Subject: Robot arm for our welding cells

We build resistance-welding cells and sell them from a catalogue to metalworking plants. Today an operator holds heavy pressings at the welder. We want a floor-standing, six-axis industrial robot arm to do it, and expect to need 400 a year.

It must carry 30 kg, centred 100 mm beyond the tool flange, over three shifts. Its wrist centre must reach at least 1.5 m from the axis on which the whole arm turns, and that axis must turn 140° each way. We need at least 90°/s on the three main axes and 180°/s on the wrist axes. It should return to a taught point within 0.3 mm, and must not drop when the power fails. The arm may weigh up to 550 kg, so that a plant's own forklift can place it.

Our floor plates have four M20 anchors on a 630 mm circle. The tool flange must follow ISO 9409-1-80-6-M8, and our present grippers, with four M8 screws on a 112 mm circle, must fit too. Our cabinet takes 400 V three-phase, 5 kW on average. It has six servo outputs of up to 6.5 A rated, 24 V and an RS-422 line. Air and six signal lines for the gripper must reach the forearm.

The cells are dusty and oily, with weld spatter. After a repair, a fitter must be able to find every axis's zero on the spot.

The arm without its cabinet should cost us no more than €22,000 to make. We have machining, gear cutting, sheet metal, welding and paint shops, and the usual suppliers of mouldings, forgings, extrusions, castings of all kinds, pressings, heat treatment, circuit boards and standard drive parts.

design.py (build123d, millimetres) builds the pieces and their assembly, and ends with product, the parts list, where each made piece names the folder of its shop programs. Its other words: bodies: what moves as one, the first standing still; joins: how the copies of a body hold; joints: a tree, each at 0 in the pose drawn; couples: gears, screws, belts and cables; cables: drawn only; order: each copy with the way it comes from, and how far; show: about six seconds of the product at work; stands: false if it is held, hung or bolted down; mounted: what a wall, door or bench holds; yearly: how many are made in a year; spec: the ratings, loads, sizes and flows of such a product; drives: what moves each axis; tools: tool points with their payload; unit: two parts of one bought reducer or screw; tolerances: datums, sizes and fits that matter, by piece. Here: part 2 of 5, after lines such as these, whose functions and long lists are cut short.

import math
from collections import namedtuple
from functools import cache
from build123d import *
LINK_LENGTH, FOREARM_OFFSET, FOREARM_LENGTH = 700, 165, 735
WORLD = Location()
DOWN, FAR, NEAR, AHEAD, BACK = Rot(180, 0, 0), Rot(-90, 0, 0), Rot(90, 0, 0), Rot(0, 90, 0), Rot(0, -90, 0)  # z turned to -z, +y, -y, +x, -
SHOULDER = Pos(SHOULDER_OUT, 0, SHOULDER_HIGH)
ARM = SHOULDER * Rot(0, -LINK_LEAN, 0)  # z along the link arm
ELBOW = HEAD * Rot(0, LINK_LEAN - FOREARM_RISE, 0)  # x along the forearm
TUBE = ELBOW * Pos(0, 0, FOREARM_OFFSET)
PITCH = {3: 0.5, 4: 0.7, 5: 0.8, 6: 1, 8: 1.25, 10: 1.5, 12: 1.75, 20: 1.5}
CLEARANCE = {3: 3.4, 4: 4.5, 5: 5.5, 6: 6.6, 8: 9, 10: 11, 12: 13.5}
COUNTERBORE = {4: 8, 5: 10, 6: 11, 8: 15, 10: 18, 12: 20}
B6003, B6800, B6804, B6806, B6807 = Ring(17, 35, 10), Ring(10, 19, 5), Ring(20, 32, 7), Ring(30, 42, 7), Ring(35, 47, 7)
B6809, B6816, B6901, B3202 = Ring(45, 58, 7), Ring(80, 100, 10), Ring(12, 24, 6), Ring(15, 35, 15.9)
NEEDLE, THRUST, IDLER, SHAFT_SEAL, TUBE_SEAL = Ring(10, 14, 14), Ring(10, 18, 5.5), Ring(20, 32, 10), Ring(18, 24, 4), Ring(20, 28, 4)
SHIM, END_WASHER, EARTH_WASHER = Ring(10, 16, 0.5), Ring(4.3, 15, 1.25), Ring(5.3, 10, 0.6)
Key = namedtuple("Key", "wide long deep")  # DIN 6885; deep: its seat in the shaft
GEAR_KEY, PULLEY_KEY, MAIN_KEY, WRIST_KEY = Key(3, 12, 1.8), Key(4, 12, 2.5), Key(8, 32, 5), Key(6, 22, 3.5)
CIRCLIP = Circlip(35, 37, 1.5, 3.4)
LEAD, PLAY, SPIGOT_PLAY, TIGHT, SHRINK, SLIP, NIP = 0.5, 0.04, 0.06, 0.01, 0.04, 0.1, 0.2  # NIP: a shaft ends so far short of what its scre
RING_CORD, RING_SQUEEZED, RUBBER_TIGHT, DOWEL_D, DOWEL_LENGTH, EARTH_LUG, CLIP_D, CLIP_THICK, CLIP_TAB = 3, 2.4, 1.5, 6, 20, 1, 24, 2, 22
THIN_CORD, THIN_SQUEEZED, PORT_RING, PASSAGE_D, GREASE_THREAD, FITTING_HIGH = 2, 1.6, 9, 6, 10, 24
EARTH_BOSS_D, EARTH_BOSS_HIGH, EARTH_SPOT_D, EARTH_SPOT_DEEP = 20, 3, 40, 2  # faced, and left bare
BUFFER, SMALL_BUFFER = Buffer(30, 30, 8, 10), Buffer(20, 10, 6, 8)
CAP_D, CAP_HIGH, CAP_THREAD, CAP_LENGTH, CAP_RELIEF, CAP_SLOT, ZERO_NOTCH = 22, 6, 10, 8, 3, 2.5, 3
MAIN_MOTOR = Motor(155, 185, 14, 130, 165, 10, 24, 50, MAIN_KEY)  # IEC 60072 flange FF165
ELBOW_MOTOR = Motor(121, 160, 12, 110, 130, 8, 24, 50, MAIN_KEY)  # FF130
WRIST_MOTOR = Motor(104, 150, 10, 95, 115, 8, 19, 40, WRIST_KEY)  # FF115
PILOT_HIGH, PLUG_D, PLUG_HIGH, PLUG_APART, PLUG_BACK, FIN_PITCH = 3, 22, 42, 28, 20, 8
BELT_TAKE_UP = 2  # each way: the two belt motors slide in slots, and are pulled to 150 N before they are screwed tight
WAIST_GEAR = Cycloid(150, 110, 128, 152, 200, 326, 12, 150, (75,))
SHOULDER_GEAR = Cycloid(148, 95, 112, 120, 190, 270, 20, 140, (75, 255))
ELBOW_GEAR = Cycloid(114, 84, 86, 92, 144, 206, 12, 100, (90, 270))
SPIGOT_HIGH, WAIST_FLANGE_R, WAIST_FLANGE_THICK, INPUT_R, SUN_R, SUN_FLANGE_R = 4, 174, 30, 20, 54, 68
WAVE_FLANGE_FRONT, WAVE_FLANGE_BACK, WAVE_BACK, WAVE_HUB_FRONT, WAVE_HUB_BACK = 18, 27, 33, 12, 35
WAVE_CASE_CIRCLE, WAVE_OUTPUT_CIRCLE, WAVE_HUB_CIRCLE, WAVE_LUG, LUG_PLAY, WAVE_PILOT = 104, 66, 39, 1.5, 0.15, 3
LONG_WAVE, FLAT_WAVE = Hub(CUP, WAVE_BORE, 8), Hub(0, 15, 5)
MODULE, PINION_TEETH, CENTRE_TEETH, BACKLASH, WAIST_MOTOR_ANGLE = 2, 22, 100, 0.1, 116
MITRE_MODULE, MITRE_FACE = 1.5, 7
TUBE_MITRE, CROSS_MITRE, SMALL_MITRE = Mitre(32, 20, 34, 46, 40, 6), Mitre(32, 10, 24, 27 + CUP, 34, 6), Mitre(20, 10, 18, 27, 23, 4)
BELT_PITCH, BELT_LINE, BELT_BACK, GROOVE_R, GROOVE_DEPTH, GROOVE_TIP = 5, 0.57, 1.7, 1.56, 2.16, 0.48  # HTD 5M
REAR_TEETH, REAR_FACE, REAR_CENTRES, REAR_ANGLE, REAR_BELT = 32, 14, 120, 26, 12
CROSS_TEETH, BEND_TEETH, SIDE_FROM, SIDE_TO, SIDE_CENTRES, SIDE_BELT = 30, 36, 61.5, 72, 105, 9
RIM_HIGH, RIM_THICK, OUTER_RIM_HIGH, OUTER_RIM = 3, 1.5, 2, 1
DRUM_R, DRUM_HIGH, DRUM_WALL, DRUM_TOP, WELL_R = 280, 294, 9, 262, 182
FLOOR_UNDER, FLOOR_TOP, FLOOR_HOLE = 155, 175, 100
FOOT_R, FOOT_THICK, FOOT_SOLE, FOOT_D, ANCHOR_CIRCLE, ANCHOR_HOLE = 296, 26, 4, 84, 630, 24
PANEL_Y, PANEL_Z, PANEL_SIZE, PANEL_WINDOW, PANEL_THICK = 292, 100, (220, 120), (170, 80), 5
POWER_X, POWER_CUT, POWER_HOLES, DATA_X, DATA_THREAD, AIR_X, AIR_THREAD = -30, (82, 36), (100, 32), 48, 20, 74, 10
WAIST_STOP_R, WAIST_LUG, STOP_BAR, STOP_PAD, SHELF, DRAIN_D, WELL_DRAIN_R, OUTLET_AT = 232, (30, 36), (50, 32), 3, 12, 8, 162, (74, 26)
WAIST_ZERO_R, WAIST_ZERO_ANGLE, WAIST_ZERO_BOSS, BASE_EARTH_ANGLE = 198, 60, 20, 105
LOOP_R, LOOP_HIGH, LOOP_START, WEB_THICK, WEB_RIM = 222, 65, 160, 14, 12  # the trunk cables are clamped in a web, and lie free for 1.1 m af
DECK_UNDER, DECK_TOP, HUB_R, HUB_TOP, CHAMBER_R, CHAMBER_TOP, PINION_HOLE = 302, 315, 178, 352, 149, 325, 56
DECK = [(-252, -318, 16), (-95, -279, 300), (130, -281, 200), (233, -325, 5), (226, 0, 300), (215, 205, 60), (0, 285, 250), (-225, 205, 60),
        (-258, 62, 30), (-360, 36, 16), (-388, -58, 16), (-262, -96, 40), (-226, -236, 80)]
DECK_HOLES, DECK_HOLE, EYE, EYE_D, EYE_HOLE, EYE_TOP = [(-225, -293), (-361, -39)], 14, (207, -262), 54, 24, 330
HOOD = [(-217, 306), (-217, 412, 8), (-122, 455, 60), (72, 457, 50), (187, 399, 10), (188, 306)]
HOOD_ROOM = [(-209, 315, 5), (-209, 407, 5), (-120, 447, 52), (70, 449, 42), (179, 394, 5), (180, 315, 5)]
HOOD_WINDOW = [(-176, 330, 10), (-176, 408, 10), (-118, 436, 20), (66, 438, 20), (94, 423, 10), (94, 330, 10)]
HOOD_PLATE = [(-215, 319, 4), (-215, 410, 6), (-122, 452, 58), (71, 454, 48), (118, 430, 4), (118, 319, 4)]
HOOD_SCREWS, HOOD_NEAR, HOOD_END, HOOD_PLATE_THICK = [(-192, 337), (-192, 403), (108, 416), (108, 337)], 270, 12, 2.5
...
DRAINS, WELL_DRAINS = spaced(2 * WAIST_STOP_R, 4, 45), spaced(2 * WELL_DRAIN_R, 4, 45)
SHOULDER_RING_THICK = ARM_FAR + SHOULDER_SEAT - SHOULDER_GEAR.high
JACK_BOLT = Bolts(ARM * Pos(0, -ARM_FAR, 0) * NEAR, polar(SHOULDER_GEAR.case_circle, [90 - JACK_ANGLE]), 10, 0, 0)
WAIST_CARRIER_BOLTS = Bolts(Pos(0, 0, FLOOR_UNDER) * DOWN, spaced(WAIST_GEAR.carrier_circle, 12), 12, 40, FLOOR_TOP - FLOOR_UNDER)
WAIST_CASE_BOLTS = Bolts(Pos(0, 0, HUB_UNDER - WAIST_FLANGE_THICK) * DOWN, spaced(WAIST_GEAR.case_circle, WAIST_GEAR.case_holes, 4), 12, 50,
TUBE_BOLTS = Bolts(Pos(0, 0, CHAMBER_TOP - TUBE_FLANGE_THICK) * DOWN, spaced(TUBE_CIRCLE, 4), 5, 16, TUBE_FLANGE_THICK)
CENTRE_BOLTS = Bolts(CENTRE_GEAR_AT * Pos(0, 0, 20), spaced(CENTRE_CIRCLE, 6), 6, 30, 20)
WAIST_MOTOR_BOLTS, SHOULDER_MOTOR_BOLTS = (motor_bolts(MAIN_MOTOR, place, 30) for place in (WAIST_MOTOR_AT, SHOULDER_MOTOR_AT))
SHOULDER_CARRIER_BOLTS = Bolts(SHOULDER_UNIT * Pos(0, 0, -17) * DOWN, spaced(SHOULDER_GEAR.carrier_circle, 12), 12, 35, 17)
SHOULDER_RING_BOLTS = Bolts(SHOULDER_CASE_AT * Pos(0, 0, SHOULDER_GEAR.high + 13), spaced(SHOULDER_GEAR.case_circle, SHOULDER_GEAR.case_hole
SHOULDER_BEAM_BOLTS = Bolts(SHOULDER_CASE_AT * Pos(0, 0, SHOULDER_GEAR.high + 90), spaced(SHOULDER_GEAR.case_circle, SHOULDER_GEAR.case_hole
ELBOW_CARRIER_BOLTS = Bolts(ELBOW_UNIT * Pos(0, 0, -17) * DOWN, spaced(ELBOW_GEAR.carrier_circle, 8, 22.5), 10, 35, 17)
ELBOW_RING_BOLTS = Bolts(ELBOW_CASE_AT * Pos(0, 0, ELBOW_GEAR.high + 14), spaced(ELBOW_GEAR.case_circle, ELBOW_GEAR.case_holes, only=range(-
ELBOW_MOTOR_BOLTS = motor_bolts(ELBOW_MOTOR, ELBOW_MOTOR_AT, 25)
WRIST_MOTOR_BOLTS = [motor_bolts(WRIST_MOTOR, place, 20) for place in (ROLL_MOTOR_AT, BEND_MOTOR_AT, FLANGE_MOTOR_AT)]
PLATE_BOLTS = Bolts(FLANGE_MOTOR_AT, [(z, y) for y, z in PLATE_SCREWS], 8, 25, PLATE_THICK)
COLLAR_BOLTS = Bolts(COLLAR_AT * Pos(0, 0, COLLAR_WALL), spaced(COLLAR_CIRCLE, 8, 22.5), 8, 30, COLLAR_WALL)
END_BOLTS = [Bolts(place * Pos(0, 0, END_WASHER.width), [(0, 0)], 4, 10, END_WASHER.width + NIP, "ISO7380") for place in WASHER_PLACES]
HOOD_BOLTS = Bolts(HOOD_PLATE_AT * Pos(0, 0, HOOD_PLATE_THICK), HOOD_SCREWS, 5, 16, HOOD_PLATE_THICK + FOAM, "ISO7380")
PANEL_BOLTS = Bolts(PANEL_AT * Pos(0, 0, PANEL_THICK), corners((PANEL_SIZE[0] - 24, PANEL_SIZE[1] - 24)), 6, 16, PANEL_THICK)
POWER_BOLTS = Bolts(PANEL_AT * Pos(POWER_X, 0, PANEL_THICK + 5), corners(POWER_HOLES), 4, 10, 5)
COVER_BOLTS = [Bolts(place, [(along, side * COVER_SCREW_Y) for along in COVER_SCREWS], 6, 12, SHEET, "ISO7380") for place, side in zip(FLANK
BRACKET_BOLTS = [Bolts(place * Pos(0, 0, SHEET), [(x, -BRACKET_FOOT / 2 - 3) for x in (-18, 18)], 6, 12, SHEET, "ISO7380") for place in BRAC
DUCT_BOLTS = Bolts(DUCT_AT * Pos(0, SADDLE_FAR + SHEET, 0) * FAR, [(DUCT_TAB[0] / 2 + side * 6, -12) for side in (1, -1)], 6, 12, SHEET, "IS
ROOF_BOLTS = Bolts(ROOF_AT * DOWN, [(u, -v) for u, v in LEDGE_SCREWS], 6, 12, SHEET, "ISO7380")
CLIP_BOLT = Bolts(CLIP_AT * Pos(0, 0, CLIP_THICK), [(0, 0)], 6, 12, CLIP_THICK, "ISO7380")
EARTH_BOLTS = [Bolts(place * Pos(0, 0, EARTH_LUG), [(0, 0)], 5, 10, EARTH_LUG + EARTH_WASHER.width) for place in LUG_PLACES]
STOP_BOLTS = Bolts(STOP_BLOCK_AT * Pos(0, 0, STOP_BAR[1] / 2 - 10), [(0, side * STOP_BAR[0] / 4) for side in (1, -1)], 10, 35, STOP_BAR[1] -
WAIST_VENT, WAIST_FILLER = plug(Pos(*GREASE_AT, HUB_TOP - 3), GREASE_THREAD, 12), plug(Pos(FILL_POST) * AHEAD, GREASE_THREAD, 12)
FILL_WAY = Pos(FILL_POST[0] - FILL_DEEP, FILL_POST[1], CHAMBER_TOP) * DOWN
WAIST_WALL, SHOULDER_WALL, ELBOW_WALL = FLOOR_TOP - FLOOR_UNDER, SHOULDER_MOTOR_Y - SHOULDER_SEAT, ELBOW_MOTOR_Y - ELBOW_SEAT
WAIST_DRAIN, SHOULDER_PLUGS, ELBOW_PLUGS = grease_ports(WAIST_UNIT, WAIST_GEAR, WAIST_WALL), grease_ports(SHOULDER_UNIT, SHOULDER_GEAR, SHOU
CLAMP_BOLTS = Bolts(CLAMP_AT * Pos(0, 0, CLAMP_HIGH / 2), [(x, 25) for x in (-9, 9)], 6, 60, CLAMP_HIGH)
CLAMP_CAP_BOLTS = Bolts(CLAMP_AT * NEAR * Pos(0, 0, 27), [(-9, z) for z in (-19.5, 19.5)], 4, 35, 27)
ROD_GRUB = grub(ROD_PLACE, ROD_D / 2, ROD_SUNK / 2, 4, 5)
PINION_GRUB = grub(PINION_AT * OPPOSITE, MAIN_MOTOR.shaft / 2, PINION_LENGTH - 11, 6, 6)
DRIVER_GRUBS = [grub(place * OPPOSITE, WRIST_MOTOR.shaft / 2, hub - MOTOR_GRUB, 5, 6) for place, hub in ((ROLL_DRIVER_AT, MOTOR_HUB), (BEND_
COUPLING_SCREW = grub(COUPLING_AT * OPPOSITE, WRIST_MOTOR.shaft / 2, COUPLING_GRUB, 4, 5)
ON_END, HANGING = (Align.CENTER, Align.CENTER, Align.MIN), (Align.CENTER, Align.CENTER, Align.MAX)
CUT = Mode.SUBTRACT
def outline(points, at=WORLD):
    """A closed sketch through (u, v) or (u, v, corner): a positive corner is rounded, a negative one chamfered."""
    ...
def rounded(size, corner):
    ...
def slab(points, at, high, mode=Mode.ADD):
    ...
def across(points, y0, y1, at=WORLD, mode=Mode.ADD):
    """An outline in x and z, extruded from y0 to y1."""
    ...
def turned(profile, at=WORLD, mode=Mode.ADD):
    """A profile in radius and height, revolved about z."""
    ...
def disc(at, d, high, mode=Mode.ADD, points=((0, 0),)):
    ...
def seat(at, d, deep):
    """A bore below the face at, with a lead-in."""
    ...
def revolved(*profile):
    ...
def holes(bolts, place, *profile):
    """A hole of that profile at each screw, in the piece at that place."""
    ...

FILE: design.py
def clear(bolts, place=WORLD, sunk=0):
    """Clearance holes; sunk: a counterbore of that height."""
    r = CLEARANCE[bolts.size] / 2
    head = [(COUNTERBORE[bolts.size] / 2, 0), (COUNTERBORE[bolts.size] / 2, sunk)] if sunk else []
    holes(bolts, place, (0, -bolts.grip), (r, -bolts.grip), (r, 0), *head, (0, sunk))


def thread_depth(bolts):
    return math.ceil(2 * (bolts.length - bolts.grip + 1.5 * PITCH[bolts.size])) / 2


def tap(bolts, place=WORLD, through=0):
    """Tapped holes for the screws: through a wall of that thickness, or blind with the core hole and its point."""
    r, core, end = bolts.size / 2, (bolts.size - PITCH[bolts.size]) / 2, -bolts.grip - (through or thread_depth(bolts))
    floor = end - math.ceil(2 * PITCH[bolts.size])
    holes(bolts, place, (0, -bolts.grip), (r, -bolts.grip), (r, end), *([(0, end)] if through else [(core, end), (core, floor), (0, floor - 0.6 * core)]))


def port(bolts, place, wall):
    """A thread for a plug or cap, whose core hole goes on through the wall."""
    r, core, end = bolts.size / 2, (bolts.size - PITCH[bolts.size]) / 2, -thread_depth(bolts)
    holes(bolts, place, (0, 0), (r, 0), (r, end), (core, end), (core, -wall), (0, -wall - 0.6 * core))


def dimple(at, d, deep):
    """A blind hole with the drill's point."""
    turned([(0, 0), (d / 2, 0), (d / 2, -deep), (0, -deep - 0.3 * d)], at, CUT)


def pin_hole(at, d, deep, points=((0, 0),)):
    """Reamed blind below the face at."""
    core = round(d - 0.2, 1) / 2
    with Locations([at * Pos(*p) for p in points]):
        add(revolved((0, 0), (d / 2, 0), (d / 2, -deep), (core, -deep), (core, -deep - 1), (0, -deep - 1 - 0.6 * core)), mode=CUT)


def tap_hub(screw, place):
    """The set screw's thread, from outside the hub to its axis."""
    at = place.inverse() * screw.seat
    reach = math.hypot(at.position.X, at.position.Y)
    disc(at * Pos(0, 0, -reach), screw.size, reach + 4, CUT)


def notch(radius, z0, z1, wide, mode=CUT, out=10):
    """A flat, keyway or key on the +x side of the axis, from that radius outward."""
    with Locations((radius, 0, z0)):
        Box(out, wide, z1 - z0, align=(Align.MIN, Align.CENTER, Align.MIN), mode=mode)


def key_seat(d, key, z):
    """A round-ended seat on the +x side of a shaft, with its middle at z."""
    with BuildSketch(Plane.YZ.offset(d / 2 - key.deep)) as slot:
        with Locations((0, z)):
            SlotOverall(key.long, key.wide, rotation=90)
    extrude(slot.sketch, amount=key.wide, mode=CUT)


def keyway_reach(bore, key):
    return bore / 2 + key.wide - key.deep + 0.3


def keyway(bore, key, z0, z1):
    """Through a hub, on its +x side."""
    notch(0, z0, z1, key.wide + PLAY, out=keyway_reach(bore, key))


def circlip_groove(at, clip):
    disc(at, clip.groove, clip.thick + SLIP, CUT)


def pulley_radius(teeth):
    return teeth * BELT_PITCH / (2 * math.pi) - BELT_LINE


def groove_centres(teeth):
    """Of a belt groove on +x: the centre of its root, and of the rounded tip on its +y side."""
    root, out, apart = pulley_radius(teeth) - GROOVE_DEPTH + GROOVE_R, pulley_radius(teeth) - GROOVE_TIP, GROOVE_R + GROOVE_TIP
    x = (out**2 + root**2 - apart**2) / (2 * root)
    return Vector(root, 0), Vector(x, math.sqrt(out**2 - x**2))


def grooves(teeth, z0, z1):
    root, tip = groove_centres(teeth)
    inward, outward = (root - tip).normalized(), tip.normalized()
    corner = [tip + way * GROOVE_TIP for way in (inward, (inward + outward).normalized(), outward)]
    other = [Vector(p.X, -p.Y) for p in corner]
    with BuildSketch() as groove:
        with BuildLine():
            ThreePointArc(corner[0], root - Vector(GROOVE_R, 0), other[0])
            ThreePointArc(*corner)
            ThreePointArc(*other)
            Polyline(corner[2], corner[2] * 1.02, other[2] * 1.02, other[2])
        make_face()
    with BuildSketch(Plane.XY.offset(z0)) as sketch:
        with PolarLocations(0, teeth, 180 / teeth):
            add(groove.sketch)
    extrude(sketch.sketch, amount=z1 - z0, dir=(0, 0, 1), mode=CUT)


def tooth_gap(module, teeth, play):
    """One flank of the gap between two involute teeth of 20 degrees, from root to beyond the tip; the gap lies on +x."""
    pitch = module * teeth / 2
    base, root = pitch * math.cos(math.radians(20)), pitch - 1.25 * module
    involute = lambda r: math.tan(a := math.acos(min(base / r, 1))) - a
    half = lambda r: (math.pi * module / 2 + play) / (2 * pitch) - involute(pitch) + involute(r)
    start = max(base, root + 0.1 * module)
    return [(r * math.cos(half(r)), r * math.sin(half(r))) for r in (root, start, (start + pitch + module) / 2, pitch + 1.1 * module)]


def gap_sketch(flank, at):
    other = [(u, -v) for u, v in flank]
    with BuildSketch(Plane(at)) as sketch:
        with BuildLine():
            ThreePointArc(*flank[1:])
            ThreePointArc(*other[1:])
            Polyline(flank[1], flank[0], other[0], other[1])
            Line(flank[-1], other[-1])
        make_face()
    return sketch.sketch


def spur_teeth(teeth, z0, z1):
    gap = gap_sketch(tooth_gap(MODULE, teeth, BACKLASH), WORLD)
    with BuildSketch(Plane.XY.offset(z0)) as gaps:
        with PolarLocations(0, teeth):
            add(gap)
    extrude(gaps.sketch, amount=z1 - z0, mode=CUT)


def flange(at, a, b, angle, points):
    """Folds a leg from the edge a to b of the panel that lies on at, left of that edge. The leg's outline runs along the edge from b, and outward; its plane is returned."""
    edge, leg = fold_line(at, a, b), folded(at, a, b, angle)
    axis = Plane(edge * Pos(0, 0, SHEET + BEND_R if angle > 0 else -BEND_R))
    revolve(outline([(0, 0), (math.dist(a, b), 0), (math.dist(a, b), SHEET), (0, SHEET)], edge * NEAR), Axis(axis.origin, axis.x_dir * math.copysign(1, angle)), abs(angle))
    slab(points, leg, SHEET)
    return leg


# ---- Base and column ----
@cache
def base_casting():
    inner, top = DRUM_R - DRUM_WALL, DRUM_TOP - SHELF
    with BuildPart() as base:
        turned([(FLOOR_HOLE / 2, FLOOR_UNDER), (WELL_R + 9, FLOOR_UNDER, 14), (WELL_R + 12, top, 8), (inner, top, 8), (inner + 4, FOOT_SOLE), (FOOT_R, FOOT_SOLE),
                (FOOT_R - 1, FOOT_THICK - 4, 4), (DRUM_R + 4, FOOT_THICK - 4, 6), (DRUM_R - 1, DRUM_HIGH, 4), (inner - 2, DRUM_HIGH, 4), (inner - 3, DRUM_TOP, 6),
                (WELL_R + 3, DRUM_TOP, 5), (WELL_R, FLOOR_TOP + SPIGOT_HIGH, 10), (FLOOR_HOLE / 2, FLOOR_TOP + SPIGOT_HIGH)])
        with Locations(spaced(ANCHOR_CIRCLE, 4, 45)):  # feet
            Cone(FOOT_D / 2, FOOT_D / 2 - 1, FOOT_THICK, align=ON_END)
        slab(rounded(PANEL_SIZE, 12), PANEL_AT, -45)  # boss of the socket plate
        fillet(base.edges(Select.NEW), 4)
        slab(rounded(PANEL_WINDOW, 12), PANEL_AT, -50, CUT)
        slab(STOP_BLOCK, Pos(0, STOP_BLOCK_AT.position.Y, DRUM_TOP + STOP_PAD), -STOP_PAD - 1)
        disc(WAIST_ZERO_AT, WAIST_ZERO_BOSS, DRUM_TOP - DRUM_HIGH - 6)
        rim, roof, wall = TUBE_BORE / 2 + WEB_RIM, FLOOR_UNDER + 10 - LOOP_HIGH, DRUM_R - 3 - LOOP_R
        slab([(-rim, -rim, rim - 4), (roof, -rim), (roof, wall), (-rim, wall)], WEB_AT, WEB_THICK)
        disc(WEB_AT, TUBE_BORE, WEB_THICK, CUT)
    return base.part


def make_base():
    with BuildPart() as base:
        add(base_casting())
        seat(Pos(0, 0, FLOOR_TOP + SPIGOT_HIGH), 2 * WAIST_GEAR.carrier + SPIGOT_PLAY, SPIGOT_HIGH)
        clear(WAIST_CARRIER_BOLTS)
        disc(WORLD, ANCHOR_HOLE, FOOT_THICK, CUT, spaced(ANCHOR_CIRCLE, 4, 45))
        tap(STOP_BOLTS, through=STOP_PAD + SHELF)
        tap(PANEL_BOLTS)
        tap(EARTH_BOLTS[1])
        port(WAIST_DRAIN, WORLD, WAIST_WALL)
        dimple(WAIST_ZERO_AT, ZERO_HOLE, ZERO_DEEP)
        disc(Pos(0, 0, DRUM_TOP), DRAIN_D, -SHELF, CUT, DRAINS)
        disc(Pos(0, 0, FLOOR_UNDER), DRAIN_D, WAIST_WALL + SPIGOT_HIGH, CUT, WELL_DRAINS)  # below the reducer's lip seal
    return base.part


def make_stop_block():
    with BuildPart() as block:
        slab(STOP_BLOCK, Pos(0, 0, -STOP_BAR[1] / 2), STOP_BAR[1])
        clear(STOP_BOLTS, STOP_BLOCK_AT, sunk=STOP_BAR[1] - STOP_BOLTS.grip)
        for place in WAIST_STOPS:
            tap(stud(place, BUFFER.stud, BUFFER.length), STOP_BLOCK_AT)
    return block.part


def make_socket_plate():
    with BuildPart() as plate:
        slab(rounded(PANEL_SIZE, 12), WORLD, PANEL_THICK)
        slab(rounded(POWER_CUT, 3), Pos(POWER_X, 0), PANEL_THICK, CUT)
        clear(PANEL_BOLTS, PANEL_AT)
        for bolts in (POWER_BOLTS, EARTH_BOLTS[0]):
            tap(bolts, PANEL_AT, PANEL_THICK)
        disc(Pos(DATA_X, 0), DATA_THREAD, PANEL_THICK, CUT)
        disc(Pos(AIR_X, 0), AIR_THREAD, PANEL_THICK, CUT)
        disc(Pos(*OUTLET_AT), GREASE_THREAD, PANEL_THICK, CUT)
    return plate.part


@cache
def column_casting():
    axis = SHOULDER * NEAR
    with BuildPart() as neck:
        across(NECK, -NECK_NEAR, NECK_FAR)
        fillet(neck.faces().filter_by(Plane.XZ).edges().filter_by(lambda e: e.center().Z > DECK_TOP), 6)
        across(WALL, -WALL_NEAR, WALL_THICK - WALL_NEAR)
        across([(NECK[0][0] + 8, WALL[0][1]), (NECK[0][0] + 8, 530), (WALL[-1][0], 590), WALL[-1]], WALL_THICK - WALL_NEAR, -NECK_NEAR)
        across([(x, RIB_AT + side * RIB_WIDE / 2) for x, side in ((WALL[0][0], -1), (WALL[0][0], 1), (WALL[-1][0], 1), (WALL[-1][0], -1))], WALL_THICK - WALL_NEAR, WALL_THICK + RIB_HIGH - WALL_NEAR)
        across(NECK_ROOM, NECK_WALL - NECK_NEAR, NECK_FAR - NECK_WALL, mode=CUT)
        disc(Pos(NECK_HOLE[0], NECK_FAR, NECK_HOLE[1]) * NEAR, NECK_HOLE_D, NECK_FAR + NECK_NEAR, CUT)
        slab(rounded((80, 56), 16), Pos(NECK[0][0], 12, 430) * AHEAD, NECK_WALL, CUT)  # cable way
        disc(axis * Pos(0, 0, -SHROUD_FAR), 2 * SHROUD_R - 20, SHROUD_FAR + SHROUD_NEAR, CUT)
    with BuildPart() as hood:
        across(HOOD, -HOOD_NEAR, 6 - WALL_NEAR)
        across(GALLERY, -WALL_NEAR, GALLERY_FAR)
        slab(rounded((HOSE_BOSS, HOSE_BOSS), 8), EXIT * Pos(0, 0, -5), BUSH_LONG + 5)
        fillet(hood.edges(Select.NEW), 3)
        turned([(0, -LUG_STEM), (LUG_D / 2 + 8, -LUG_STEM), (LUG_D / 2, 0, 4), (0, 0)], Pos(LUG_AT))
        across(HOOD_ROOM, HOOD_END - HOOD_NEAR, -WALL_NEAR - 2, mode=CUT)
        across([(-209, DECK_TOP, 5), (-209, 407, 5), (-148, 434, 5), (-148, DECK_TOP, 5)], -WALL_NEAR - 2, GALLERY_FAR - 8, mode=CUT)
        across(HOOD_WINDOW, -HOOD_NEAR, HOOD_END - HOOD_NEAR, mode=CUT)
        disc(BUSH_PLACES[0], TAN.gland, -28, CUT)
    with BuildPart() as column:
        slab(DECK, Pos(0, 0, DECK_UNDER), DECK_TOP - DECK_UNDER)
        fillet(column.faces().sort_by(Axis.Z)[-1].edges(), 4)
        turned([(0, HUB_UNDER), (HUB_R, HUB_UNDER), (HUB_R - 1, HUB_TOP - 3, 8), (0, HUB_TOP - 3)])
        fillet(column.edges(Select.NEW), 5)
        disc(WAIST_MOTOR_AT, WAIST_PAD_D, DECK_UNDER + 2 - HUB_TOP)
        add([hood.part, neck.part])
        fillet(column.edges(Select.NEW).filter_by(lambda e: abs(e.center().Y + WALL_NEAR) < 0.01 and e.center().Z > RIB_AT + 5 and e.length > 30), 8)
        fillet(column.edges().filter_by(Axis.Y).filter_by(lambda e: abs(e.center().Z - DECK_TOP) < 0.01 and e.length > 60 and not HOOD[0][0] + 1 < e.center().X < HOOD[-1][0] - 1), 5)
        turned([(0, -SHOULDER_MOTOR_Y), (122, -SHOULDER_MOTOR_Y), (138, -SHROUD_FAR, 10), (SHROUD_R, -SHROUD_FAR, 8), (SHROUD_R, SHROUD_NEAR, 2), (0, SHROUD_NEAR)], axis)
        for place, way in zip(SHOULDER_STOPS, (-1, 1)):
            slab([(-way * 48, -15), (way * 19, -15, 4), (way * 19, 15, 4), (-way * 48, 15)], place, -24)
        turned([(0, SHROUD_NEAR), (SHROUD_R - SHROUD_LIP + 1, SHROUD_NEAR), (SHROUD_R - SHROUD_LIP, SHROUD_FACE, 2), (SHROUD_BORE, SHROUD_FACE, 2), (SHROUD_BORE, 28, 3), (170, 24, 8),
                (170, SPIGOT_HIGH - SHOULDER_SEAT, 8), (0, SPIGOT_HIGH - SHOULDER_SEAT)], axis, CUT)
        turned([(0, 0), (EYE_D / 2, 0), (EYE_D / 2, EYE_TOP - DECK_UNDER, 4), (0, EYE_TOP - DECK_UNDER)], Pos(*EYE, DECK_UNDER))
        disc(WAIST_FILLER.seat, GAUGE_POST_D, -FILL_POST_LENGTH)
        disc(COLUMN_GAUGES[1], GAUGE_POST_D, -SHOULDER_GAUGE_WALL)
        disc(Pos(0, 0, HUB_TOP), EARTH_BOSS_D, -EARTH_BOSS_HIGH - 1, points=COLUMN_EARTHS)
        slab(rounded(WAIST_LUG, 3), Pos(0, -WAIST_STOP_R, DRUM_TOP + 6), DECK_UNDER - DRUM_TOP - 4)  # stop lug
        turned([(0, HUB_UNDER), (CHAMBER_R, HUB_UNDER), (CHAMBER_R, CHAMBER_TOP, 3), (0, CHAMBER_TOP)], mode=CUT)
        slab(rounded(WALL_WINDOW, 16), WINDOW_AT * Pos(0, 0, -SEAL_SUNK - 3), WALL_THICK + RIB_HIGH + 4, CUT)
        disc(AIR_BUSH_AT, AIR.gland, DECK_UNDER - DECK_TOP, CUT)
        disc(PINION_AXIS * Pos(0, 0, CHAMBER_TOP - 4), PINION_HOLE - 4, HUB_TOP - CHAMBER_TOP + 4, CUT)
        disc(SHOULDER_MOTOR_AT, PINION_HOLE, SHOULDER_SEAT - SHOULDER_MOTOR_Y - SPIGOT_HIGH, CUT)
    return column.part


COLUMN_PORTS = [(WAIST_VENT, HUB_TOP - 3 - CHAMBER_TOP), (WAIST_FILLER, FILL_DEEP), (SHOULDER_PLUGS, SHOULDER_WALL), (stud(COLUMN_GAUGES[1], CAP_THREAD, CAP_LENGTH), SHOULDER_GAUGE_WALL)]

def make_column():
    with BuildPart() as column:
        add(column_casting())
        seat(Pos(0, 0, HUB_UNDER) * DOWN, 2 * WAIST_GEAR.spigot + SPIGOT_PLAY, SPIGOT_HIGH + RING_SQUEEZED)
        seat(Pos(0, 0, CHAMBER_TOP) * DOWN, TUBE_PILOT + PLAY, HUB_TOP - CHAMBER_TOP)
        seat(SHOULDER_UNIT * Pos(0, 0, SPIGOT_HIGH), 2 * SHOULDER_GEAR.carrier + SPIGOT_PLAY, SPIGOT_HIGH)
        for place in (WAIST_MOTOR_AT, SHOULDER_MOTOR_AT):
            seat(place, MAIN_MOTOR.pilot + PLAY, PILOT_HIGH + RING_SQUEEZED)
        clear(SHOULDER_CARRIER_BOLTS, sunk=13)
        for bolts in (WAIST_CASE_BOLTS, TUBE_BOLTS, WAIST_MOTOR_BOLTS, SHOULDER_MOTOR_BOLTS, *EARTH_BOLTS[2:4]):
            tap(bolts)
        for bolts, wall in COLUMN_PORTS:
            port(bolts, WORLD, wall)
        dimple(FILL_WAY, PASSAGE_D, FILL_POST[2] - CHAMBER_TOP)
        tap(HOOD_BOLTS, through=HOOD_END)
        for place in SHOULDER_STOPS:
            tap(stud(place, BUFFER.stud, BUFFER.length))
        tap(stud(COLUMN_GAUGES[0], CAP_THREAD, CAP_LENGTH), through=DECK_TOP - DECK_UNDER)
        disc(Pos(*WEEP_AT, DECK_UNDER), WEEP_D, DECK_TOP - DECK_UNDER, CUT)  # drains the hood
        disc(Pos(0, 0, DECK_UNDER), DECK_HOLE, DECK_TOP - DECK_UNDER, CUT, DECK_HOLES)
        dimple(Pos(LUG_AT), LUG_HOLE, LUG_DEEP)
        disc(Pos(*EYE, DECK_UNDER), EYE_HOLE, EYE_TOP - DECK_UNDER, CUT)
        dimple(SHOULDER * NEAR * Pos(*LOCK_AT, SHROUD_FACE), LOCK_D, LOCK_DEEP)  # pin hole of the transport lock
    return column.part


def standoff_places():
    return [BOARD_PLACE * Pos(*p, -STANDOFF) for p in BOARD_POSTS]


def make_hood_plate():
    with BuildPart() as plate:
        slab(HOOD_PLATE, WORLD, HOOD_PLATE_THICK)
        clear(HOOD_BOLTS, HOOD_PLATE_AT)
    return plate.part


def make_hood_gasket():
    with BuildPart() as gasket:
        slab(HOOD_PLATE, WORLD, FOAM_FREE)
        slab(HOOD_WINDOW, WORLD, FOAM_FREE, CUT)
        disc(WORLD, CLEARANCE[HOOD_BOLTS.size], FOAM_FREE, CUT, HOOD_SCREWS)
    return gasket.part


def make_cable_grommet():  # the grommets are slit to take their cables
    with BuildPart() as grommet:
        slab(rounded([side + RUBBER_TIGHT for side in WALL_WINDOW], 16 + RUBBER_TIGHT / 2), WORLD, SEAL_THICK)
        for x, z, d in WINDOW_CABLES.values():
            disc(Pos(x - WALL_WINDOW_AT[0], WALL_WINDOW_AT[1] - z), d - CABLE_GRIP, SEAL_THICK, CUT)
    return grommet.part


def make_tube_grommet():  # one at each end of the trunk cables' free length
    with BuildPart() as grommet:
        disc(WORLD, TUBE_BORE + RUBBER_TIGHT, SEAL_THICK)
        for x, y, d in TUBE_CABLES.values():
            disc(Pos(x, y), d - CABLE_GRIP, SEAL_THICK, CUT)
    return grommet.part


def make_resolver_board():
    with BuildPart() as board:
        slab(corners(BOARD_SIZE), WORLD, BOARD_THICK)
        disc(WORLD, BOARD_HOLE, BOARD_THICK, CUT, BOARD_POSTS)
    return board.part


def cable_tube_blank():
    journal = HUB_UNDER + 1 + CENTRE_HUB
    shoulder, under, r = journal + 2 * B6816.width + LEAD, CHAMBER_TOP - TUBE_FLANGE_THICK, (B6816.bore - PLAY / 2) / 2
    return [(TUBE_BORE / 2, TUBE_FOOT, -1), (TUBE_D / 2, TUBE_FOOT, -1.5), (TUBE_D / 2, journal - 4), (r, journal - 1), (r, shoulder), (42.5, shoulder),
            (42.5, under), (TUBE_FLANGE_D / 2, under, -LEAD), (TUBE_FLANGE_D / 2, CHAMBER_TOP, -LEAD), (TUBE_PILOT / 2, CHAMBER_TOP), (TUBE_PILOT / 2, TUBE_TOP, -1), (TUBE_BORE / 2, TUBE_TOP, -1)]


def make_cable_tube():
    with BuildPart() as tube:
        turned(cable_tube_blank())
        turned([(TUBE_RING / 2 + r, z) for r, z in ((0, 0), (TUBE_GROOVE, 0), (TUBE_GROOVE, -THIN_SQUEEZED), (0, -THIN_SQUEEZED))], Pos(0, 0, CHAMBER_TOP), CUT)
        clear(TUBE_BOLTS)
    return tube.part


def centre_gear_blank():
    tip, top, bore, pilot = MODULE * (CENTRE_TEETH / 2 + 1), CENTRE_HUB + CENTRE_FACE, (B6816.outside - TIGHT) / 2, (CENTRE_PILOT + PLAY / 2) / 2
    return [(pilot, 0, -LEAD), (SUN_FLANGE_R, 0, -LEAD), (SUN_FLANGE_R, CENTRE_HUB), (tip, CENTRE_HUB, -LEAD), (tip, top, -LEAD), (bore, top, -LEAD), (bore, CENTRE_HUB), (pilot, CENTRE_HUB)]


def make_centre_gear():
    with BuildPart() as gear:
        turned(centre_gear_blank())
        spur_teeth(CENTRE_TEETH, CENTRE_HUB, CENTRE_HUB + CENTRE_FACE)
        clear(CENTRE_BOLTS, CENTRE_GEAR_AT, sunk=6)
    return gear.part


def pinion_blank():
    tip, bore = MODULE * (PINION_TEETH / 2 + 1), (MAIN_MOTOR.shaft + PLAY / 2) / 2
    return [(bore, 0, -LEAD), (tip, 0, -LEAD), (tip, PINION_FACE, -LEAD), (PINION_HUB / 2, PINION_FACE), (PINION_HUB / 2, PINION_LENGTH, -LEAD), (bore, PINION_LENGTH, -LEAD)]


def make_pinion():
    with BuildPart() as pinion:
        turned(pinion_blank())
        spur_teeth(PINION_TEETH, 0, PINION_FACE)
        keyway(MAIN_MOTOR.shaft, MAIN_KEY, 0, PINION_LENGTH)
        tap_hub(PINION_GRUB, PINION_AT)
    return pinion.part


# ---- Link arm ----
@cache
def link_arm_casting():
    shoulder_face, elbow_face = SHOULDER_GEAR.high - SHOULDER_SEAT, ELBOW_GEAR.high - ELBOW_SEAT
    other = [(-x, z) for x, z in ARM_FLANK]
    with BuildPart() as arm:
        with BuildSketch(Plane.XZ.offset(ARM_FAR)) as plan:
            with BuildLine():
                Polyline(*reversed(ARM_FLANK), *other)
                ThreePointArc(other[-1], (0, -WEIGHT_R), ARM_FLANK[-1])
            make_face()
            fillet(plan.vertices().group_by(Axis.Y)[-1], 14)
            fillet(plan.vertices().filter_by(lambda v: v.Y < 0), 24)
            fillet(plan.vertices().filter_by(lambda v: 0 < v.Y < ARM_FLANK[1][1] + 1), 300)
        extrude(amount=ARM_NEAR - ARM_FAR, taper=ARM_DRAFT)
        fillet(arm.faces().sort_by(Axis.Y)[0].edges(), ARM_EDGE)
        turned([(0, shoulder_face), (SHOULDER_GEAR.radius - 1, shoulder_face), (SHOULDER_GEAR.radius, ARM_FAR), (HUB_CONE[0], ARM_FAR), (HUB_CONE[0] - 1, ARM_FAR + 8, 5), (HUB_CONE[0] - 20, ARM_FAR + 14, 16), HUB_CONE[1:], (0, HUB_CONE[2])], NEAR)
        fillet(arm.edges(Select.NEW), 5)
        turned([(0, elbow_face), (HEAD_R, elbow_face), (HEAD_R, HEAD_RIM, 5), (HEAD_CONE[0] + 22, HEAD_RIM + 4, 12), (*HEAD_CONE, 10), (0, HEAD_CONE[1])], Pos(0, 0, LINK_LENGTH) * NEAR)
        with BuildPart():  # behind the beam the head is solid out to its rim, and is blended into the beam
            extrude(plan.sketch, amount=elbow_face - ARM_FAR)
            turned([(0, elbow_face), (HEAD_R, elbow_face), (HEAD_R, ARM_FAR, HEAD_BLEND), (HEAD_R + 2 * HEAD_BLEND, ARM_FAR), (0, ARM_NEAR)], Pos(0, 0, LINK_LENGTH) * NEAR, Mode.INTERSECT)
        for z, gear, face in ((0, SHOULDER_GEAR, shoulder_face), (LINK_LENGTH, ELBOW_GEAR, elbow_face)):  # reliefs behind the reducers' cases
            turned([(0, 0), (gear.spigot - 7, 0), (gear.spigot - 8, 9, 3), (0, 9)], Pos(0, -face, z) * NEAR, CUT)
        with BuildSketch(Plane.XZ.offset(shoulder_face)):
            Circle(SHOULDER_GEAR.spigot - 10)
            Rectangle(2 * HUB_ROOM_HALF, 2 * SHOULDER_GEAR.spigot, mode=Mode.INTERSECT)
        extrude(amount=HUB_ROOM_FLOOR - shoulder_face, mode=CUT)
        with BuildSketch(Plane.XZ.offset(ARM_FAR)):  # pocket in the back of the counterweight
            add(plan.sketch_local)
            offset(amount=-WEIGHT_RIM)
            split(bisect_by=Plane.XZ, keep=Keep.TOP)
            Circle(SHOULDER_GEAR.radius + 4, mode=CUT)
        extrude(amount=WEIGHT_POCKET, mode=CUT)
        across([(side * x, z, 12) for side in (1, -1) for x, z in ARM_ROOM[::side]], ARM_WALL - ARM_NEAR, -ARM_FAR - ARM_WALL, mode=CUT)
        disc(Pos(0, -ARM_NEAR, 0) * NEAR, ARM_WINDOW_D, -ARM_WALL, CUT, [(0, z) for z in ARM_WINDOWS])
        for bolts in COVER_BOLTS:  # pads under the cover's screws
            disc(ARM.inverse() * bolts.seat * Pos(0, 0, -SHEET), 20, -22, points=bolts.points)
        slab(rounded((2 * STOP_HALF, 34), 4), Pos(0, -ARM_FAR - 2, SHOULDER_STOP_R) * FAR, 46)  # stop lug
    return arm.part


def make_link_arm():
    with BuildPart() as arm:
        add(link_arm_casting())
        for unit, gear in ((SHOULDER_CASE_AT, SHOULDER_GEAR), (ELBOW_CASE_AT, ELBOW_GEAR)):
            seat(ARM.inverse() * unit * Pos(0, 0, gear.high) * DOWN, 2 * gear.spigot + SPIGOT_PLAY, SPIGOT_HIGH + 1)
        clear(SHOULDER_RING_BOLTS, ARM, sunk=12)
        clear(SHOULDER_BEAM_BOLTS, ARM, sunk=13)
        clear(ELBOW_RING_BOLTS, ARM, sunk=24)
        tap(JACK_BOLT, ARM, SHOULDER_RING_THICK)  # jacking thread
        disc(Pos(0, -ARM_FAR, 0) * NEAR, DRAIN_D, ARM_WALL, CUT, [(0, z) for z in ARM_WINDOWS])
        for bolts in COVER_BOLTS:
            tap(bolts, ARM)
        tap(BRACKET_BOLTS[0], ARM)
        tap(BRACKET_BOLTS[1], ARM, ARM_WALL)
        disc(ARM.inverse() * EARTH_PLACES[4], EARTH_SPOT_D, EARTH_SPOT_DEEP, CUT)
        tap(EARTH_BOLTS[4], ARM, ARM_WALL - EARTH_SPOT_DEEP)
    return arm.part


def make_cable_cover():
    fold = SHEET + BEND_R
    inset = fold / math.cos(math.radians(COVER_TAPER))
    web = [(COVER_FROM, inset - COVER_WIDE), (COVER_TO, inset - COVER_NARROW), (COVER_TO, COVER_NARROW - inset), (COVER_FROM, COVER_WIDE - inset)]
    long, deep, low = math.dist(*web[:2]), COVER_Y - COVER_EDGE - fold, COVER_Y - ARM_NEAR - fold - 4
    side = [(0, 0), (long, 0), (long, deep, 6), (COVER_CUT, deep, 10), (0, low, 3)]
    with BuildPart() as cover:
        slab(web, COVER_WEB, SHEET)
        flange(COVER_WEB, web[0], web[1], 90, [(0, 0), (long, 0), (long, COVER_RETURN - fold), (0, COVER_RETURN - fold)])
        front = flange(COVER_WEB, web[2], web[3], 90, side)
        disc(COVER_WEB * Pos(COVER_SIDE_HOLE[0], 0), COVER_SIDE_HOLE[1], SHEET, CUT)
        disc(front * Pos(COVER_FRONT_HOLE[0] - COVER_FROM, COVER_Y - fold - COVER_FRONT_HOLE[1]), COVER_FRONT_HOLE[2], SHEET, CUT)
        clear(COVER_BOLTS[0], ARM)
    return cover.part


def make_cover_side():  # welded on, as the brake can't fold so deep a channel
    long, seam = math.hypot(COVER_TO - COVER_FROM, COVER_WIDE - COVER_NARROW), COVER_RETURN - COVER_Y
    with BuildPart() as side:
        slab([(0, seam), (long, seam), (long, -COVER_EDGE, 6), (COVER_CUT, -COVER_EDGE, 10), (0, -ARM_NEAR - 4, 3)], WORLD, -SHEET)
        clear(COVER_BOLTS[1], FLANK_PLACES[1])
    return side.part


def make_hose_bracket():
    half, fold = BRACKET_WIDE / 2, SHEET + BEND_R
    with BuildPart() as bracket:
        slab([(-half, -BRACKET_FOOT, 5), (half, -BRACKET_FOOT, 5), (half, 0), (-half, 0)], WORLD, SHEET)
        leg = flange(WORLD, (half, 0), (-half, 0), 90, [(0, 0), (BRACKET_WIDE, 0), (BRACKET_WIDE, BRACKET_HIGH, 12), (0, BRACKET_HIGH, 12)])
        for hose, y in ((AIR, BLACK_Y), (TAN, TAN_Y)):
            disc(leg * Pos(half, y - ARM_NEAR - fold), hose.grommet, SHEET, CUT)
        clear(BRACKET_BOLTS[0], BRACKET_PLACES[0])
    return bracket.part


# ---- Forearm ----
def belt_box(wall):
    with BuildPart() as box:
        loft([outline([(near + wall, wall - low, r0 - wall), (far - wall, wall - high, r1 - wall), (far - wall, high - wall, r1 - wall), (near + wall, low - wall, r0 - wall)], Location(Plane.YZ.offset(x)))
              for x, near, low, r0, far, high, r1 in BELT_BOX])
    return box.part


@cache
def forearm_casting():
    elbow = TUBE.inverse() * ELBOW
    with BuildPart() as room:
        add(belt_box(BOX_WALL))
        disc(Pos(BULKHEAD[1], 0, 0) * AHEAD, 2 * (PIPE_R - PIPE_WALL) - 1, BEAD_AT + 10 - BULKHEAD[1])
        split(bisect_by=Plane.YZ.offset(BULKHEAD[1]), keep=Keep.TOP)
        disc(elbow * Pos(0, -PIPE_R - 9, 0) * FAR, 2 * ELBOW_BORE + 16, PIPE_R + 9 + ELBOW_SEAT + 8, CUT)
    with BuildPart() as saddle:
        across(SADDLE, -SADDLE_NEAR, SADDLE_FAR, elbow)
        fillet(saddle.faces().sort_by(Axis.Y)[-1].edges(), 3)
    with BuildPart() as post:
        across(POST, -POST_NEAR, POST_FAR)
        fillet(post.faces().filter_by(Plane.XZ).edges().filter_by(lambda e: POST[0][1] < e.center().Z < POST_TOP), 3)
    with BuildPart() as forearm:
        turned([(0, REAR_FACE_X + 2), (PIPE_R, REAR_FACE_X + 2), (PIPE_R, BEAD_AT - 3, 4), (BEAD_R, BEAD_AT, 2), (BEAD_R, BEAD_AT + 8, 2), (PIPE_R - 3, BEAD_AT + 12, 3), (PIPE_R - 3, PIPE_END), (0, PIPE_END)], ALONG)
        add(belt_box(0))
        slab(REAR_FLANGE, Location(Plane.YZ.offset(REAR_FACE_X)), REAR_FLANGE_THICK)
        disc(Location(Plane.YZ.offset(REAR_FACE_X)), PLATE_BOSS_D, PLATE_BOSS_LONG, points=PLATE_SCREWS)
        turned([(0, -ELBOW_MOTOR_Y), (98, -ELBOW_MOTOR_Y), (102, 5 - ELBOW_MOTOR_Y, 3), (ELBOW_R, 5 - ELBOW_MOTOR_Y, 14), (ELBOW_R, ELBOW_NEAR), (0, ELBOW_NEAR)], elbow * NEAR)
        add(saddle.part)
        across(PAD, -PAD_HALF, PAD_HALF, elbow)
        across(PAD_RIB, -18, 18, elbow)
        add(post.part)
        fillet(forearm.edges(Select.NEW), 5)
        for lug in (SHUT_LUG, OPEN_LUG):
            across(lug, -LUG_NEAR, -LUG_ROOT, elbow)
        across(SHUT_RIB, -ELBOW_NEAR, -LUG_ROOT, elbow)
        eye = elbow * Pos(SLING_EYE[0], SADDLE_FAR - 3, SLING_EYE[1]) * NEAR
        slab([(-SLING_EYE_D, -SLING_EYE_D / 2), (SLING_EYE_D / 2, -SLING_EYE_D / 2, 20), (SLING_EYE_D / 2 - 7, 30), (-SLING_EYE_D, 30)], eye, SLING_THICK)
        disc(eye, SLING_HOLE, SLING_THICK, CUT)
        disc(TUBE.inverse() * BUSH_PLACES[1], WAY_BOSS_D, PAD_HALF - SADDLE_FAR - 5)
        disc(TUBE.inverse() * EARTH_PLACES[5], EARTH_BOSS_D, -EARTH_BOSS_HIGH - 1)
        slab(LEDGE, TUBE.inverse() * ROOF_AT * Pos(0, 0, SHEET), LEDGE_THICK)
        disc(TUBE.inverse() * ELBOW_GAUGE, GAUGE_POST_D, -10)
        for a in range(0, 360, 60):  # ribs behind the collar
            slab([(PIPE_R - 8, BEAD_AT + 6), (BEAD_R - 1, BEAD_AT + 6), (PIPE_R - 1, PIPE_END), (PIPE_R - 8, PIPE_END)], ALONG * Rot(0, 0, a) * NEAR * Pos(0, 0, -5), 10)
        add(room.part, mode=CUT)
        slab(BOX_ROOM, Location(Plane.YZ.offset(REAR_FACE_X)), BULKHEAD[0] - REAR_FACE_X, CUT)
        turned([(0, SPIGOT_HIGH - ELBOW_SEAT), (ELBOW_BORE, SPIGOT_HIGH - ELBOW_SEAT, 3), (ELBOW_BORE, ELBOW_NEAR), (HEAD_R + 3, ELBOW_NEAR), (HEAD_R + 4, HEAD_RIM + 4), (0, HEAD_RIM + 4)], elbow * NEAR, CUT)
        disc(elbow * Pos(0, ELBOW_MOTOR_Y, 0) * FAR, PINION_HOLE, ELBOW_SEAT - ELBOW_MOTOR_Y - SPIGOT_HIGH, CUT)
        slab(rounded((MOTOR_SEAT,) * 2, 10), elbow * Pos(0, ELBOW_MOTOR_Y, 0) * FAR, SADDLE_FAR, CUT)
        across(SADDLE_ROOM, ELBOW_SEAT + SADDLE_WALL, SADDLE_FAR, elbow, CUT)
        disc(TUBE.inverse() * BUSH_PLACES[1], TAN.gland, -SADDLE_FAR - LUG_NEAR - 6, CUT)
    return forearm.part


def make_forearm():
    with BuildPart() as forearm:
        add(forearm_casting())
        bulkhead = Pos(BULKHEAD[0], 0, 0) * BACK
        seat(bulkhead, B6809.outside - TIGHT, ROLL_PULLEY_X + ROLL_JOURNAL + B6809.width - BULKHEAD[0])
        disc(bulkhead, B6809.outside - 4, BULKHEAD[0] - BULKHEAD[1], CUT)
        seat(Pos(PIPE_END, 0, 0) * AHEAD, PIPE_PILOT + PLAY, PIPE_END - BEAD_AT - 10)
        seat(TUBE.inverse() * ELBOW_UNIT * Pos(0, 0, SPIGOT_HIGH), 2 * ELBOW_GEAR.carrier + SPIGOT_PLAY, SPIGOT_HIGH)
        seat(TUBE.inverse() * ELBOW_MOTOR_AT, ELBOW_MOTOR.pilot + PLAY, PILOT_HIGH + RING_SQUEEZED)
        clear(ELBOW_CARRIER_BOLTS, TUBE, sunk=SADDLE_FAR - ELBOW_SEAT - ELBOW_CARRIER_BOLTS.grip)
        for bolts in (PLATE_BOLTS, ELBOW_MOTOR_BOLTS, COLLAR_BOLTS, CLAMP_BOLTS, DUCT_BOLTS, CLIP_BOLT, EARTH_BOLTS[5], *(stud(p, SMALL_BUFFER.stud, SMALL_BUFFER.length) for p in ELBOW_STOPS)):
            tap(bolts, TUBE)
        tap(ROOF_BOLTS, TUBE, LEDGE_THICK)
        port(ELBOW_PLUGS, TUBE, ELBOW_WALL)
        port(stud(ELBOW_GAUGE, CAP_THREAD, CAP_LENGTH), TUBE, ELBOW_GAUGE_WALL)
        disc(Location(Plane.YZ.offset(REAR_FACE_X)), DOWEL_D - TIGHT, REAR_FLANGE_THICK, CUT, PLATE_DOWELS)
    return forearm.part


def motor_slots():
    with BuildSketch() as slots:
        with Locations([(FLANGE_MOTOR_AT.inverse() * place).position for place in (ROLL_MOTOR_AT, BEND_MOTOR_AT)]):
            SlotCenterToCenter(2 * BELT_TAKE_UP, WRIST_MOTOR.pilot + 2 * SLIP, rotation=90)
    return slots.sketch


def make_motor_plate():
    with BuildPart() as plate:
        slab([(z, y, r) for y, z, r in REAR_FLANGE], WORLD, -PLATE_THICK)
        extrude(motor_slots(), amount=PLATE_THICK, dir=(0, 0, -1), mode=CUT)
        seat(WORLD, WRIST_MOTOR.pilot + PLAY, PILOT_HIGH + LEAD)
        seat(Pos(0, 0, -PLATE_THICK) * DOWN, B6807.outside + PLAY / 2, PLATE_THICK)
        for bolts in WRIST_MOTOR_BOLTS:
            tap(bolts, FLANGE_MOTOR_AT, PLATE_THICK)
        clear(PLATE_BOLTS, FLANGE_MOTOR_AT)
        disc(WORLD, DOWEL_D + 3 * TIGHT, -PLATE_THICK, CUT, [(z, y) for y, z in PLATE_DOWELS])
    return plate.part


def make_elbow_duct():
    face = [(0, -DUCT_NEAR), (DUCT_NOSE, -DUCT_NEAR), (DUCT_WIDE, -DUCT_ROOF_FROM), (DUCT_WIDE, SADDLE_FAR - BEND_R), (0, SADDLE_FAR - BEND_R)]
    roof, slope, chin = DUCT_ROOF_FROM - PAD_HALF - 10, math.dist(*face[1:3]), DUCT_NEAR - DUCT_CHIN_TO
    along = lambda t: tuple(a + (b - a) * t / slope for a, b in zip(*face[1:3]))
    with BuildPart() as duct:
        slab(face, WORLD, SHEET)
        flange(WORLD, *ROOF_FOLD, [(0, 0), (roof, 0), (roof, DUCT_ROOF, 4), (0, DUCT_ROOF, 4)])
        flange(WORLD, along(3), along(slope - 3), 90, [(0, 0), (slope - 6, 0), (slope - 6, DUCT_CHEEK, 6), (8, DUCT_CHEEK, 6)])
        leg = flange(WORLD, (0, -DUCT_CHIN_TO), face[0], DUCT_CHIN_ANGLE, [(0, 0), (chin, 0), (chin, DUCT_CHIN), (0, DUCT_CHIN)])
        flange(leg, (chin, DUCT_CHIN), (0, DUCT_CHIN), DUCT_LIP_ANGLE, [(0, 0), (chin, 0), (chin, DUCT_LIP, 4), (0, DUCT_LIP, 4)])
        flange(WORLD, (DUCT_TAB[0], face[4][1]), face[4], 90, [(0, 0), (DUCT_TAB[0], 0), (*DUCT_TAB, 4), (0, DUCT_TAB[1], 4)])
        for bolts in (DUCT_BOLTS, ROOF_BOLTS):
            clear(bolts, DUCT_AT)
    return duct.part


def clamp_half(way):
    with BuildPart() as half:
        slab(rounded((CLAMP_LONG, CLAMP_HIGH), 2), Rot(way * -90, 0, 0), CLAMP_DEEP)
        disc(Pos(-CLAMP_LONG / 2, 0, 0) * AHEAD, CLAMP_BORE, CLAMP_LONG, CUT)
    return half.part

def make_hose_clamp():
    with BuildPart() as clamp:
        add(clamp_half(1))
        clear(CLAMP_BOLTS, CLAMP_AT)
        tap(CLAMP_CAP_BOLTS, CLAMP_AT)
    return clamp.part


def make_clamp_cap():
    with BuildPart() as cap:
        add(clamp_half(-1))
        clear(CLAMP_CAP_BOLTS, CLAMP_AT, sunk=CLAMP_DEEP - CLAMP_CAP_BOLTS.grip)
        disc(Pos(*ROD_AT, CLAMP_HIGH / 2), ROD_D + 0.1, -ROD_SUNK, CUT)
        disc(Pos(*ROD_AT, CLAMP_HIGH / 2 - ROD_SUNK / 2) * AHEAD, ROD_GRUB.size, CLAMP_LONG / 2 - ROD_AT[0], CUT)
    return cap.part


def make_guide_rod():
    with BuildPart() as rod:
        with BuildLine(Plane.XZ) as path:
            leg = Line((0, 0), (0, ROD_RISE))
            for angle, length in zip(ROD_BENDS, (ROD_RUN, ROD_DROP)):
                bend = JernArc(leg @ 1, leg % 1, ROD_R, -angle)
                leg = PolarLine(bend @ 1, length, direction=bend % 1)
        with BuildSketch():
            Circle(ROD_D / 2)
        sweep(path=path.line)
    return rod.part


# ---- Wrist drive ----
def motor_pulley_blank(hub):
    tip, bore, end = pulley_radius(REAR_TEETH), (WRIST_MOTOR.shaft + PLAY / 2) / 2, hub + REAR_FACE
    return [(bore, 0, -LEAD), (MOTOR_HUB_D / 2, 0, -LEAD), (MOTOR_HUB_D / 2, hub - RIM_THICK), (tip + RIM_HIGH, hub - RIM_THICK), (tip + RIM_HIGH, hub), (tip, hub), (tip, end), (bore, end, -LEAD)]


def motor_pulley(hub, screw, place):
    """Its rim is on the motor's side, so that the teeth go into the belt first."""
    with BuildPart() as pulley:
        turned(motor_pulley_blank(hub))
        grooves(REAR_TEETH, hub, hub + REAR_FACE)
        keyway(WRIST_MOTOR.shaft, WRIST_KEY, 0, hub + REAR_FACE)
        tap_hub(screw, place)
    return pulley.part


def make_motor_pulley():
    return motor_pulley(MOTOR_HUB, DRIVER_GRUBS[0], ROLL_DRIVER_AT)


def make_short_motor_pulley():
    return motor_pulley(SHORT_HUB, DRIVER_GRUBS[1], BEND_DRIVER_AT)


def roll_pulley_blank():
    tip, bell, bore, journal, end = pulley_radius(REAR_TEETH), BEND_HUB_D / 2 + 1, (OUTER_SHAFT[0] - SHRINK) / 2, (B6809.bore + TIGHT) / 2, ROLL_PULLEY_LENGTH
    lip, stop, housing, floor = OUTER_SHAFT[1] / 2 + 1, OUTER_SHAFT[2] - ROLL_PULLEY_X, (B6804.outside + PLAY / 2) / 2, ROLL_SEAT + B6804.width + 1
    return [(bell, 0, -LEAD), (tip, 0), (tip, REAR_FACE), (tip + RIM_HIGH, REAR_FACE), (tip + RIM_HIGH, REAR_FACE + RIM_THICK),
            (journal + 1.5, REAR_FACE + RIM_THICK), (journal + 1.5, ROLL_JOURNAL), (journal, ROLL_JOURNAL), (journal, ROLL_JOURNAL + B6809.width + 1), (journal - 0.5, ROLL_JOURNAL + B6809.width + 2),
            (journal - 0.5, end, -LEAD), (bore, end, -LEAD), (bore, stop), (lip, stop), (lip, floor), (housing, floor), (housing, ROLL_SEAT, -LEAD), (bell, ROLL_SEAT)]


def make_roll_pulley():  # shrunk on the outer shaft
    with BuildPart() as pulley:
        turned(roll_pulley_blank())
        grooves(REAR_TEETH, 0, REAR_FACE)
    return pulley.part


def bend_pulley_blank():
    tip, bell, bore, step = pulley_radius(REAR_TEETH), COUPLING_D / 2 + 1, (MIDDLE_SHAFT[0] - SHRINK) / 2, MIDDLE_SHAFT[2] - BEND_PULLEY_X
    end, nose, journal, shoulder = BEND_PULLEY_LENGTH, ROLL_PULLEY_X + ROLL_SEAT - BEND_PULLEY_X, (B6807.bore + TIGHT) / 2, REAR_FACE_X - BEND_PULLEY_X
    return [(bell, shoulder - B6807.width, -LEAD), (journal, shoulder - B6807.width, -LEAD), (journal, shoulder), (BEND_SHOULDER_D / 2, shoulder), (BEND_SHOULDER_D / 2, 0), (tip, 0), (tip, REAR_FACE),
            (tip + RIM_HIGH, REAR_FACE), (tip + RIM_HIGH, REAR_FACE + RIM_THICK), (BEND_HUB_D / 2, REAR_FACE + RIM_THICK), (BEND_HUB_D / 2, end, -LEAD),
            (SPACER_D / 2, end), (SPACER_D / 2, nose), (bore, nose, -LEAD), (bore, step), (MIDDLE_SHAFT[1] / 2 + 1, step), (MIDDLE_SHAFT[1] / 2 + 1, step - 1), (bell, step - 1)]


def make_bend_pulley():  # shrunk on the middle shaft; its open end runs in the motor plate
    with BuildPart() as pulley:
        turned(bend_pulley_blank())
        grooves(REAR_TEETH, 0, REAR_FACE)
    return pulley.part


def coupling_blank():
    bore, deep = (WRIST_MOTOR.shaft + PLAY / 2) / 2, WRIST_MOTOR.reach - PLATE_THICK + 1
    return [(bore, 0, -LEAD), (COUPLING_D / 2, 0, -LEAD), (COUPLING_D / 2, COUPLING_LENGTH, -LEAD), (TANG / 2, COUPLING_LENGTH), (TANG / 2, deep), (bore, deep)]


def make_coupling():
    with BuildPart() as coupling:
        turned(coupling_blank())
        turned([(0, 0), (TANG_FUNNEL / 2, 0), (0, -TANG_FUNNEL / 2)], Pos(0, 0, COUPLING_LENGTH), CUT)
        slab(corners((INNER_SHAFT[0] + 2 * PLAY, TANG + 2 * PLAY)), WORLD, COUPLING_LENGTH, CUT)
        keyway(WRIST_MOTOR.shaft, WRIST_KEY, 0, COUPLING_LENGTH)
        tap_hub(COUPLING_SCREW, COUPLING_AT)
    return coupling.part


def plain_ring(d, bore, start, end):
    with BuildPart() as ring:
        turned([(bore / 2, start), (d / 2, start), (d / 2, end), (bore / 2, end)])
    return ring.part


def drive_shaft(d, bore, start, end):
    turned([(bore / 2, start), (d / 2, start, -LEAD), (d / 2, end, -LEAD), (bore / 2, end)])


def lug_seat(wave):
    """For the lug of a wave generator; half of it lies beyond the shaft's end."""
    return Key(wave.lug + LUG_PLAY, 2 * (WAVE_HUB_BACK - WAVE_HUB_FRONT), WAVE_LUG + 0.2)


def make_outer_shaft():
    with BuildPart() as shaft:
        drive_shaft(*OUTER_SHAFT)
        add(plain_ring(OUTER_SHAFT[0] + TUBE_STOCK, OUTER_SHAFT[1], *OUTER_ROUGH))
        key_seat(OUTER_SHAFT[0], lug_seat(LONG_WAVE), OUTER_SHAFT[3])
    return shaft.part


NEEDLE_ENDS = [Pos(0, 0, MIDDLE_SHAFT[2]) * DOWN, Pos(0, 0, MIDDLE_SHAFT[3])]


def make_middle_shaft():  # its two needle bearings keep the inner shaft's whirling speed near 4500 rpm
    with BuildPart() as shaft:
        drive_shaft(*MIDDLE_SHAFT)
        for end in NEEDLE_ENDS:
            seat(end, NEEDLE_BORE, NEEDLE_SEAT)
        key_seat(MIDDLE_SHAFT[0], GEAR_KEY, GEAR_KEYS[0][2])
    return shaft.part


def make_inner_shaft():
    with BuildPart() as shaft:
        drive_shaft(*INNER_SHAFT)
        key_seat(INNER_SHAFT[0], GEAR_KEY, GEAR_KEYS[1][2])
        with Locations([(0, side * (TANG + INNER_SHAFT[0]) / 2, INNER_SHAFT[2]) for side in (1, -1)]):
            Box(INNER_SHAFT[0], INNER_SHAFT[0], TANG_LENGTH, align=ON_END, mode=CUT)
    return shaft.part


def mitre_toe(gear):
    """From the apex to the gear's front face."""
    cone = MITRE_MODULE * gear.teeth / math.sqrt(2)
    return (1 - MITRE_FACE / cone) * (cone + 2 * MITRE_MODULE) / math.sqrt(2)


# Rings on the shafts: outside, bore, from, to
APEX_X = FOREARM_LENGTH - SIDE_CENTRES
SPACER = (SPACER_D, B6804.bore + SLIP, PIPE_END + COLLAR_LENGTH + TUBE_SEAT_FROM + B6804.width, APEX_X - TUBE_MITRE.back)
SLEEVE = (SLEEVE_D, INNER_SHAFT[0] + SLIP, round(APEX_X - mitre_toe(SMALL_MITRE), 2), FOREARM_LENGTH + MITRE_ROOM_END)


def make_spacer():
    return plain_ring(*SPACER)


def make_sleeve():
    return plain_ring(*SLEEVE)


def mitre_stub(shoulder):
    """The end of a shaft that takes a mitre gear, and the shoulder for the shim that sets its backlash."""
    stub, back = (SMALL_MITRE.bore - PLAY / 2) / 2, SMALL_MITRE.back + SHIM.width
    return [(0, SHAFT_END), (stub, SHAFT_END, -LEAD), (stub, back), (shoulder, back, -LEAD)]


def cross_shaft_blank():
    collar, journal, stub = SHAFT_SEAL.bore / 2, (B3202.bore + TIGHT) / 2, (PULLEY_BORE - PLAY / 2) / 2
    return [*mitre_stub(collar), (collar, SEAT_FROM), (journal, SEAT_FROM), (journal, SEAT_TO - NIP, -LEAD), (stub, SEAT_TO - NIP), (stub, PULLEY_END - NIP, -LEAD), (0, PULLEY_END - NIP)]


def make_cross_shaft():
    with BuildPart() as shaft:
        turned(cross_shaft_blank())
        key_seat(SMALL_MITRE.bore, GEAR_KEY, GEAR_KEY_AT)
        key_seat(PULLEY_BORE, PULLEY_KEY, PULLEY_KEY_AT)
        tap(END_BOLTS[1], NEAR_CROSS)
    return shaft.part


def cross_seat(cheek):
    """Takes a cross shaft's seal, bearing and circlip."""
    seat(cheek * Pos(0, 0, SEAT_MOUTH), B3202.outside - TIGHT, SEAT_MOUTH - SEAT_FROM)
    seat(cheek * Pos(0, 0, SEAT_FROM), SHAFT_SEAL.outside - TIGHT, SEAT_FROM - SEAL_FROM)
    disc(cheek * Pos(0, 0, SEAL_FROM), SEAL_WAY, SWING_HALF - SEAL_FROM, CUT)
    circlip_groove(cheek * Pos(0, 0, SEAT_TO), CIRCLIP)
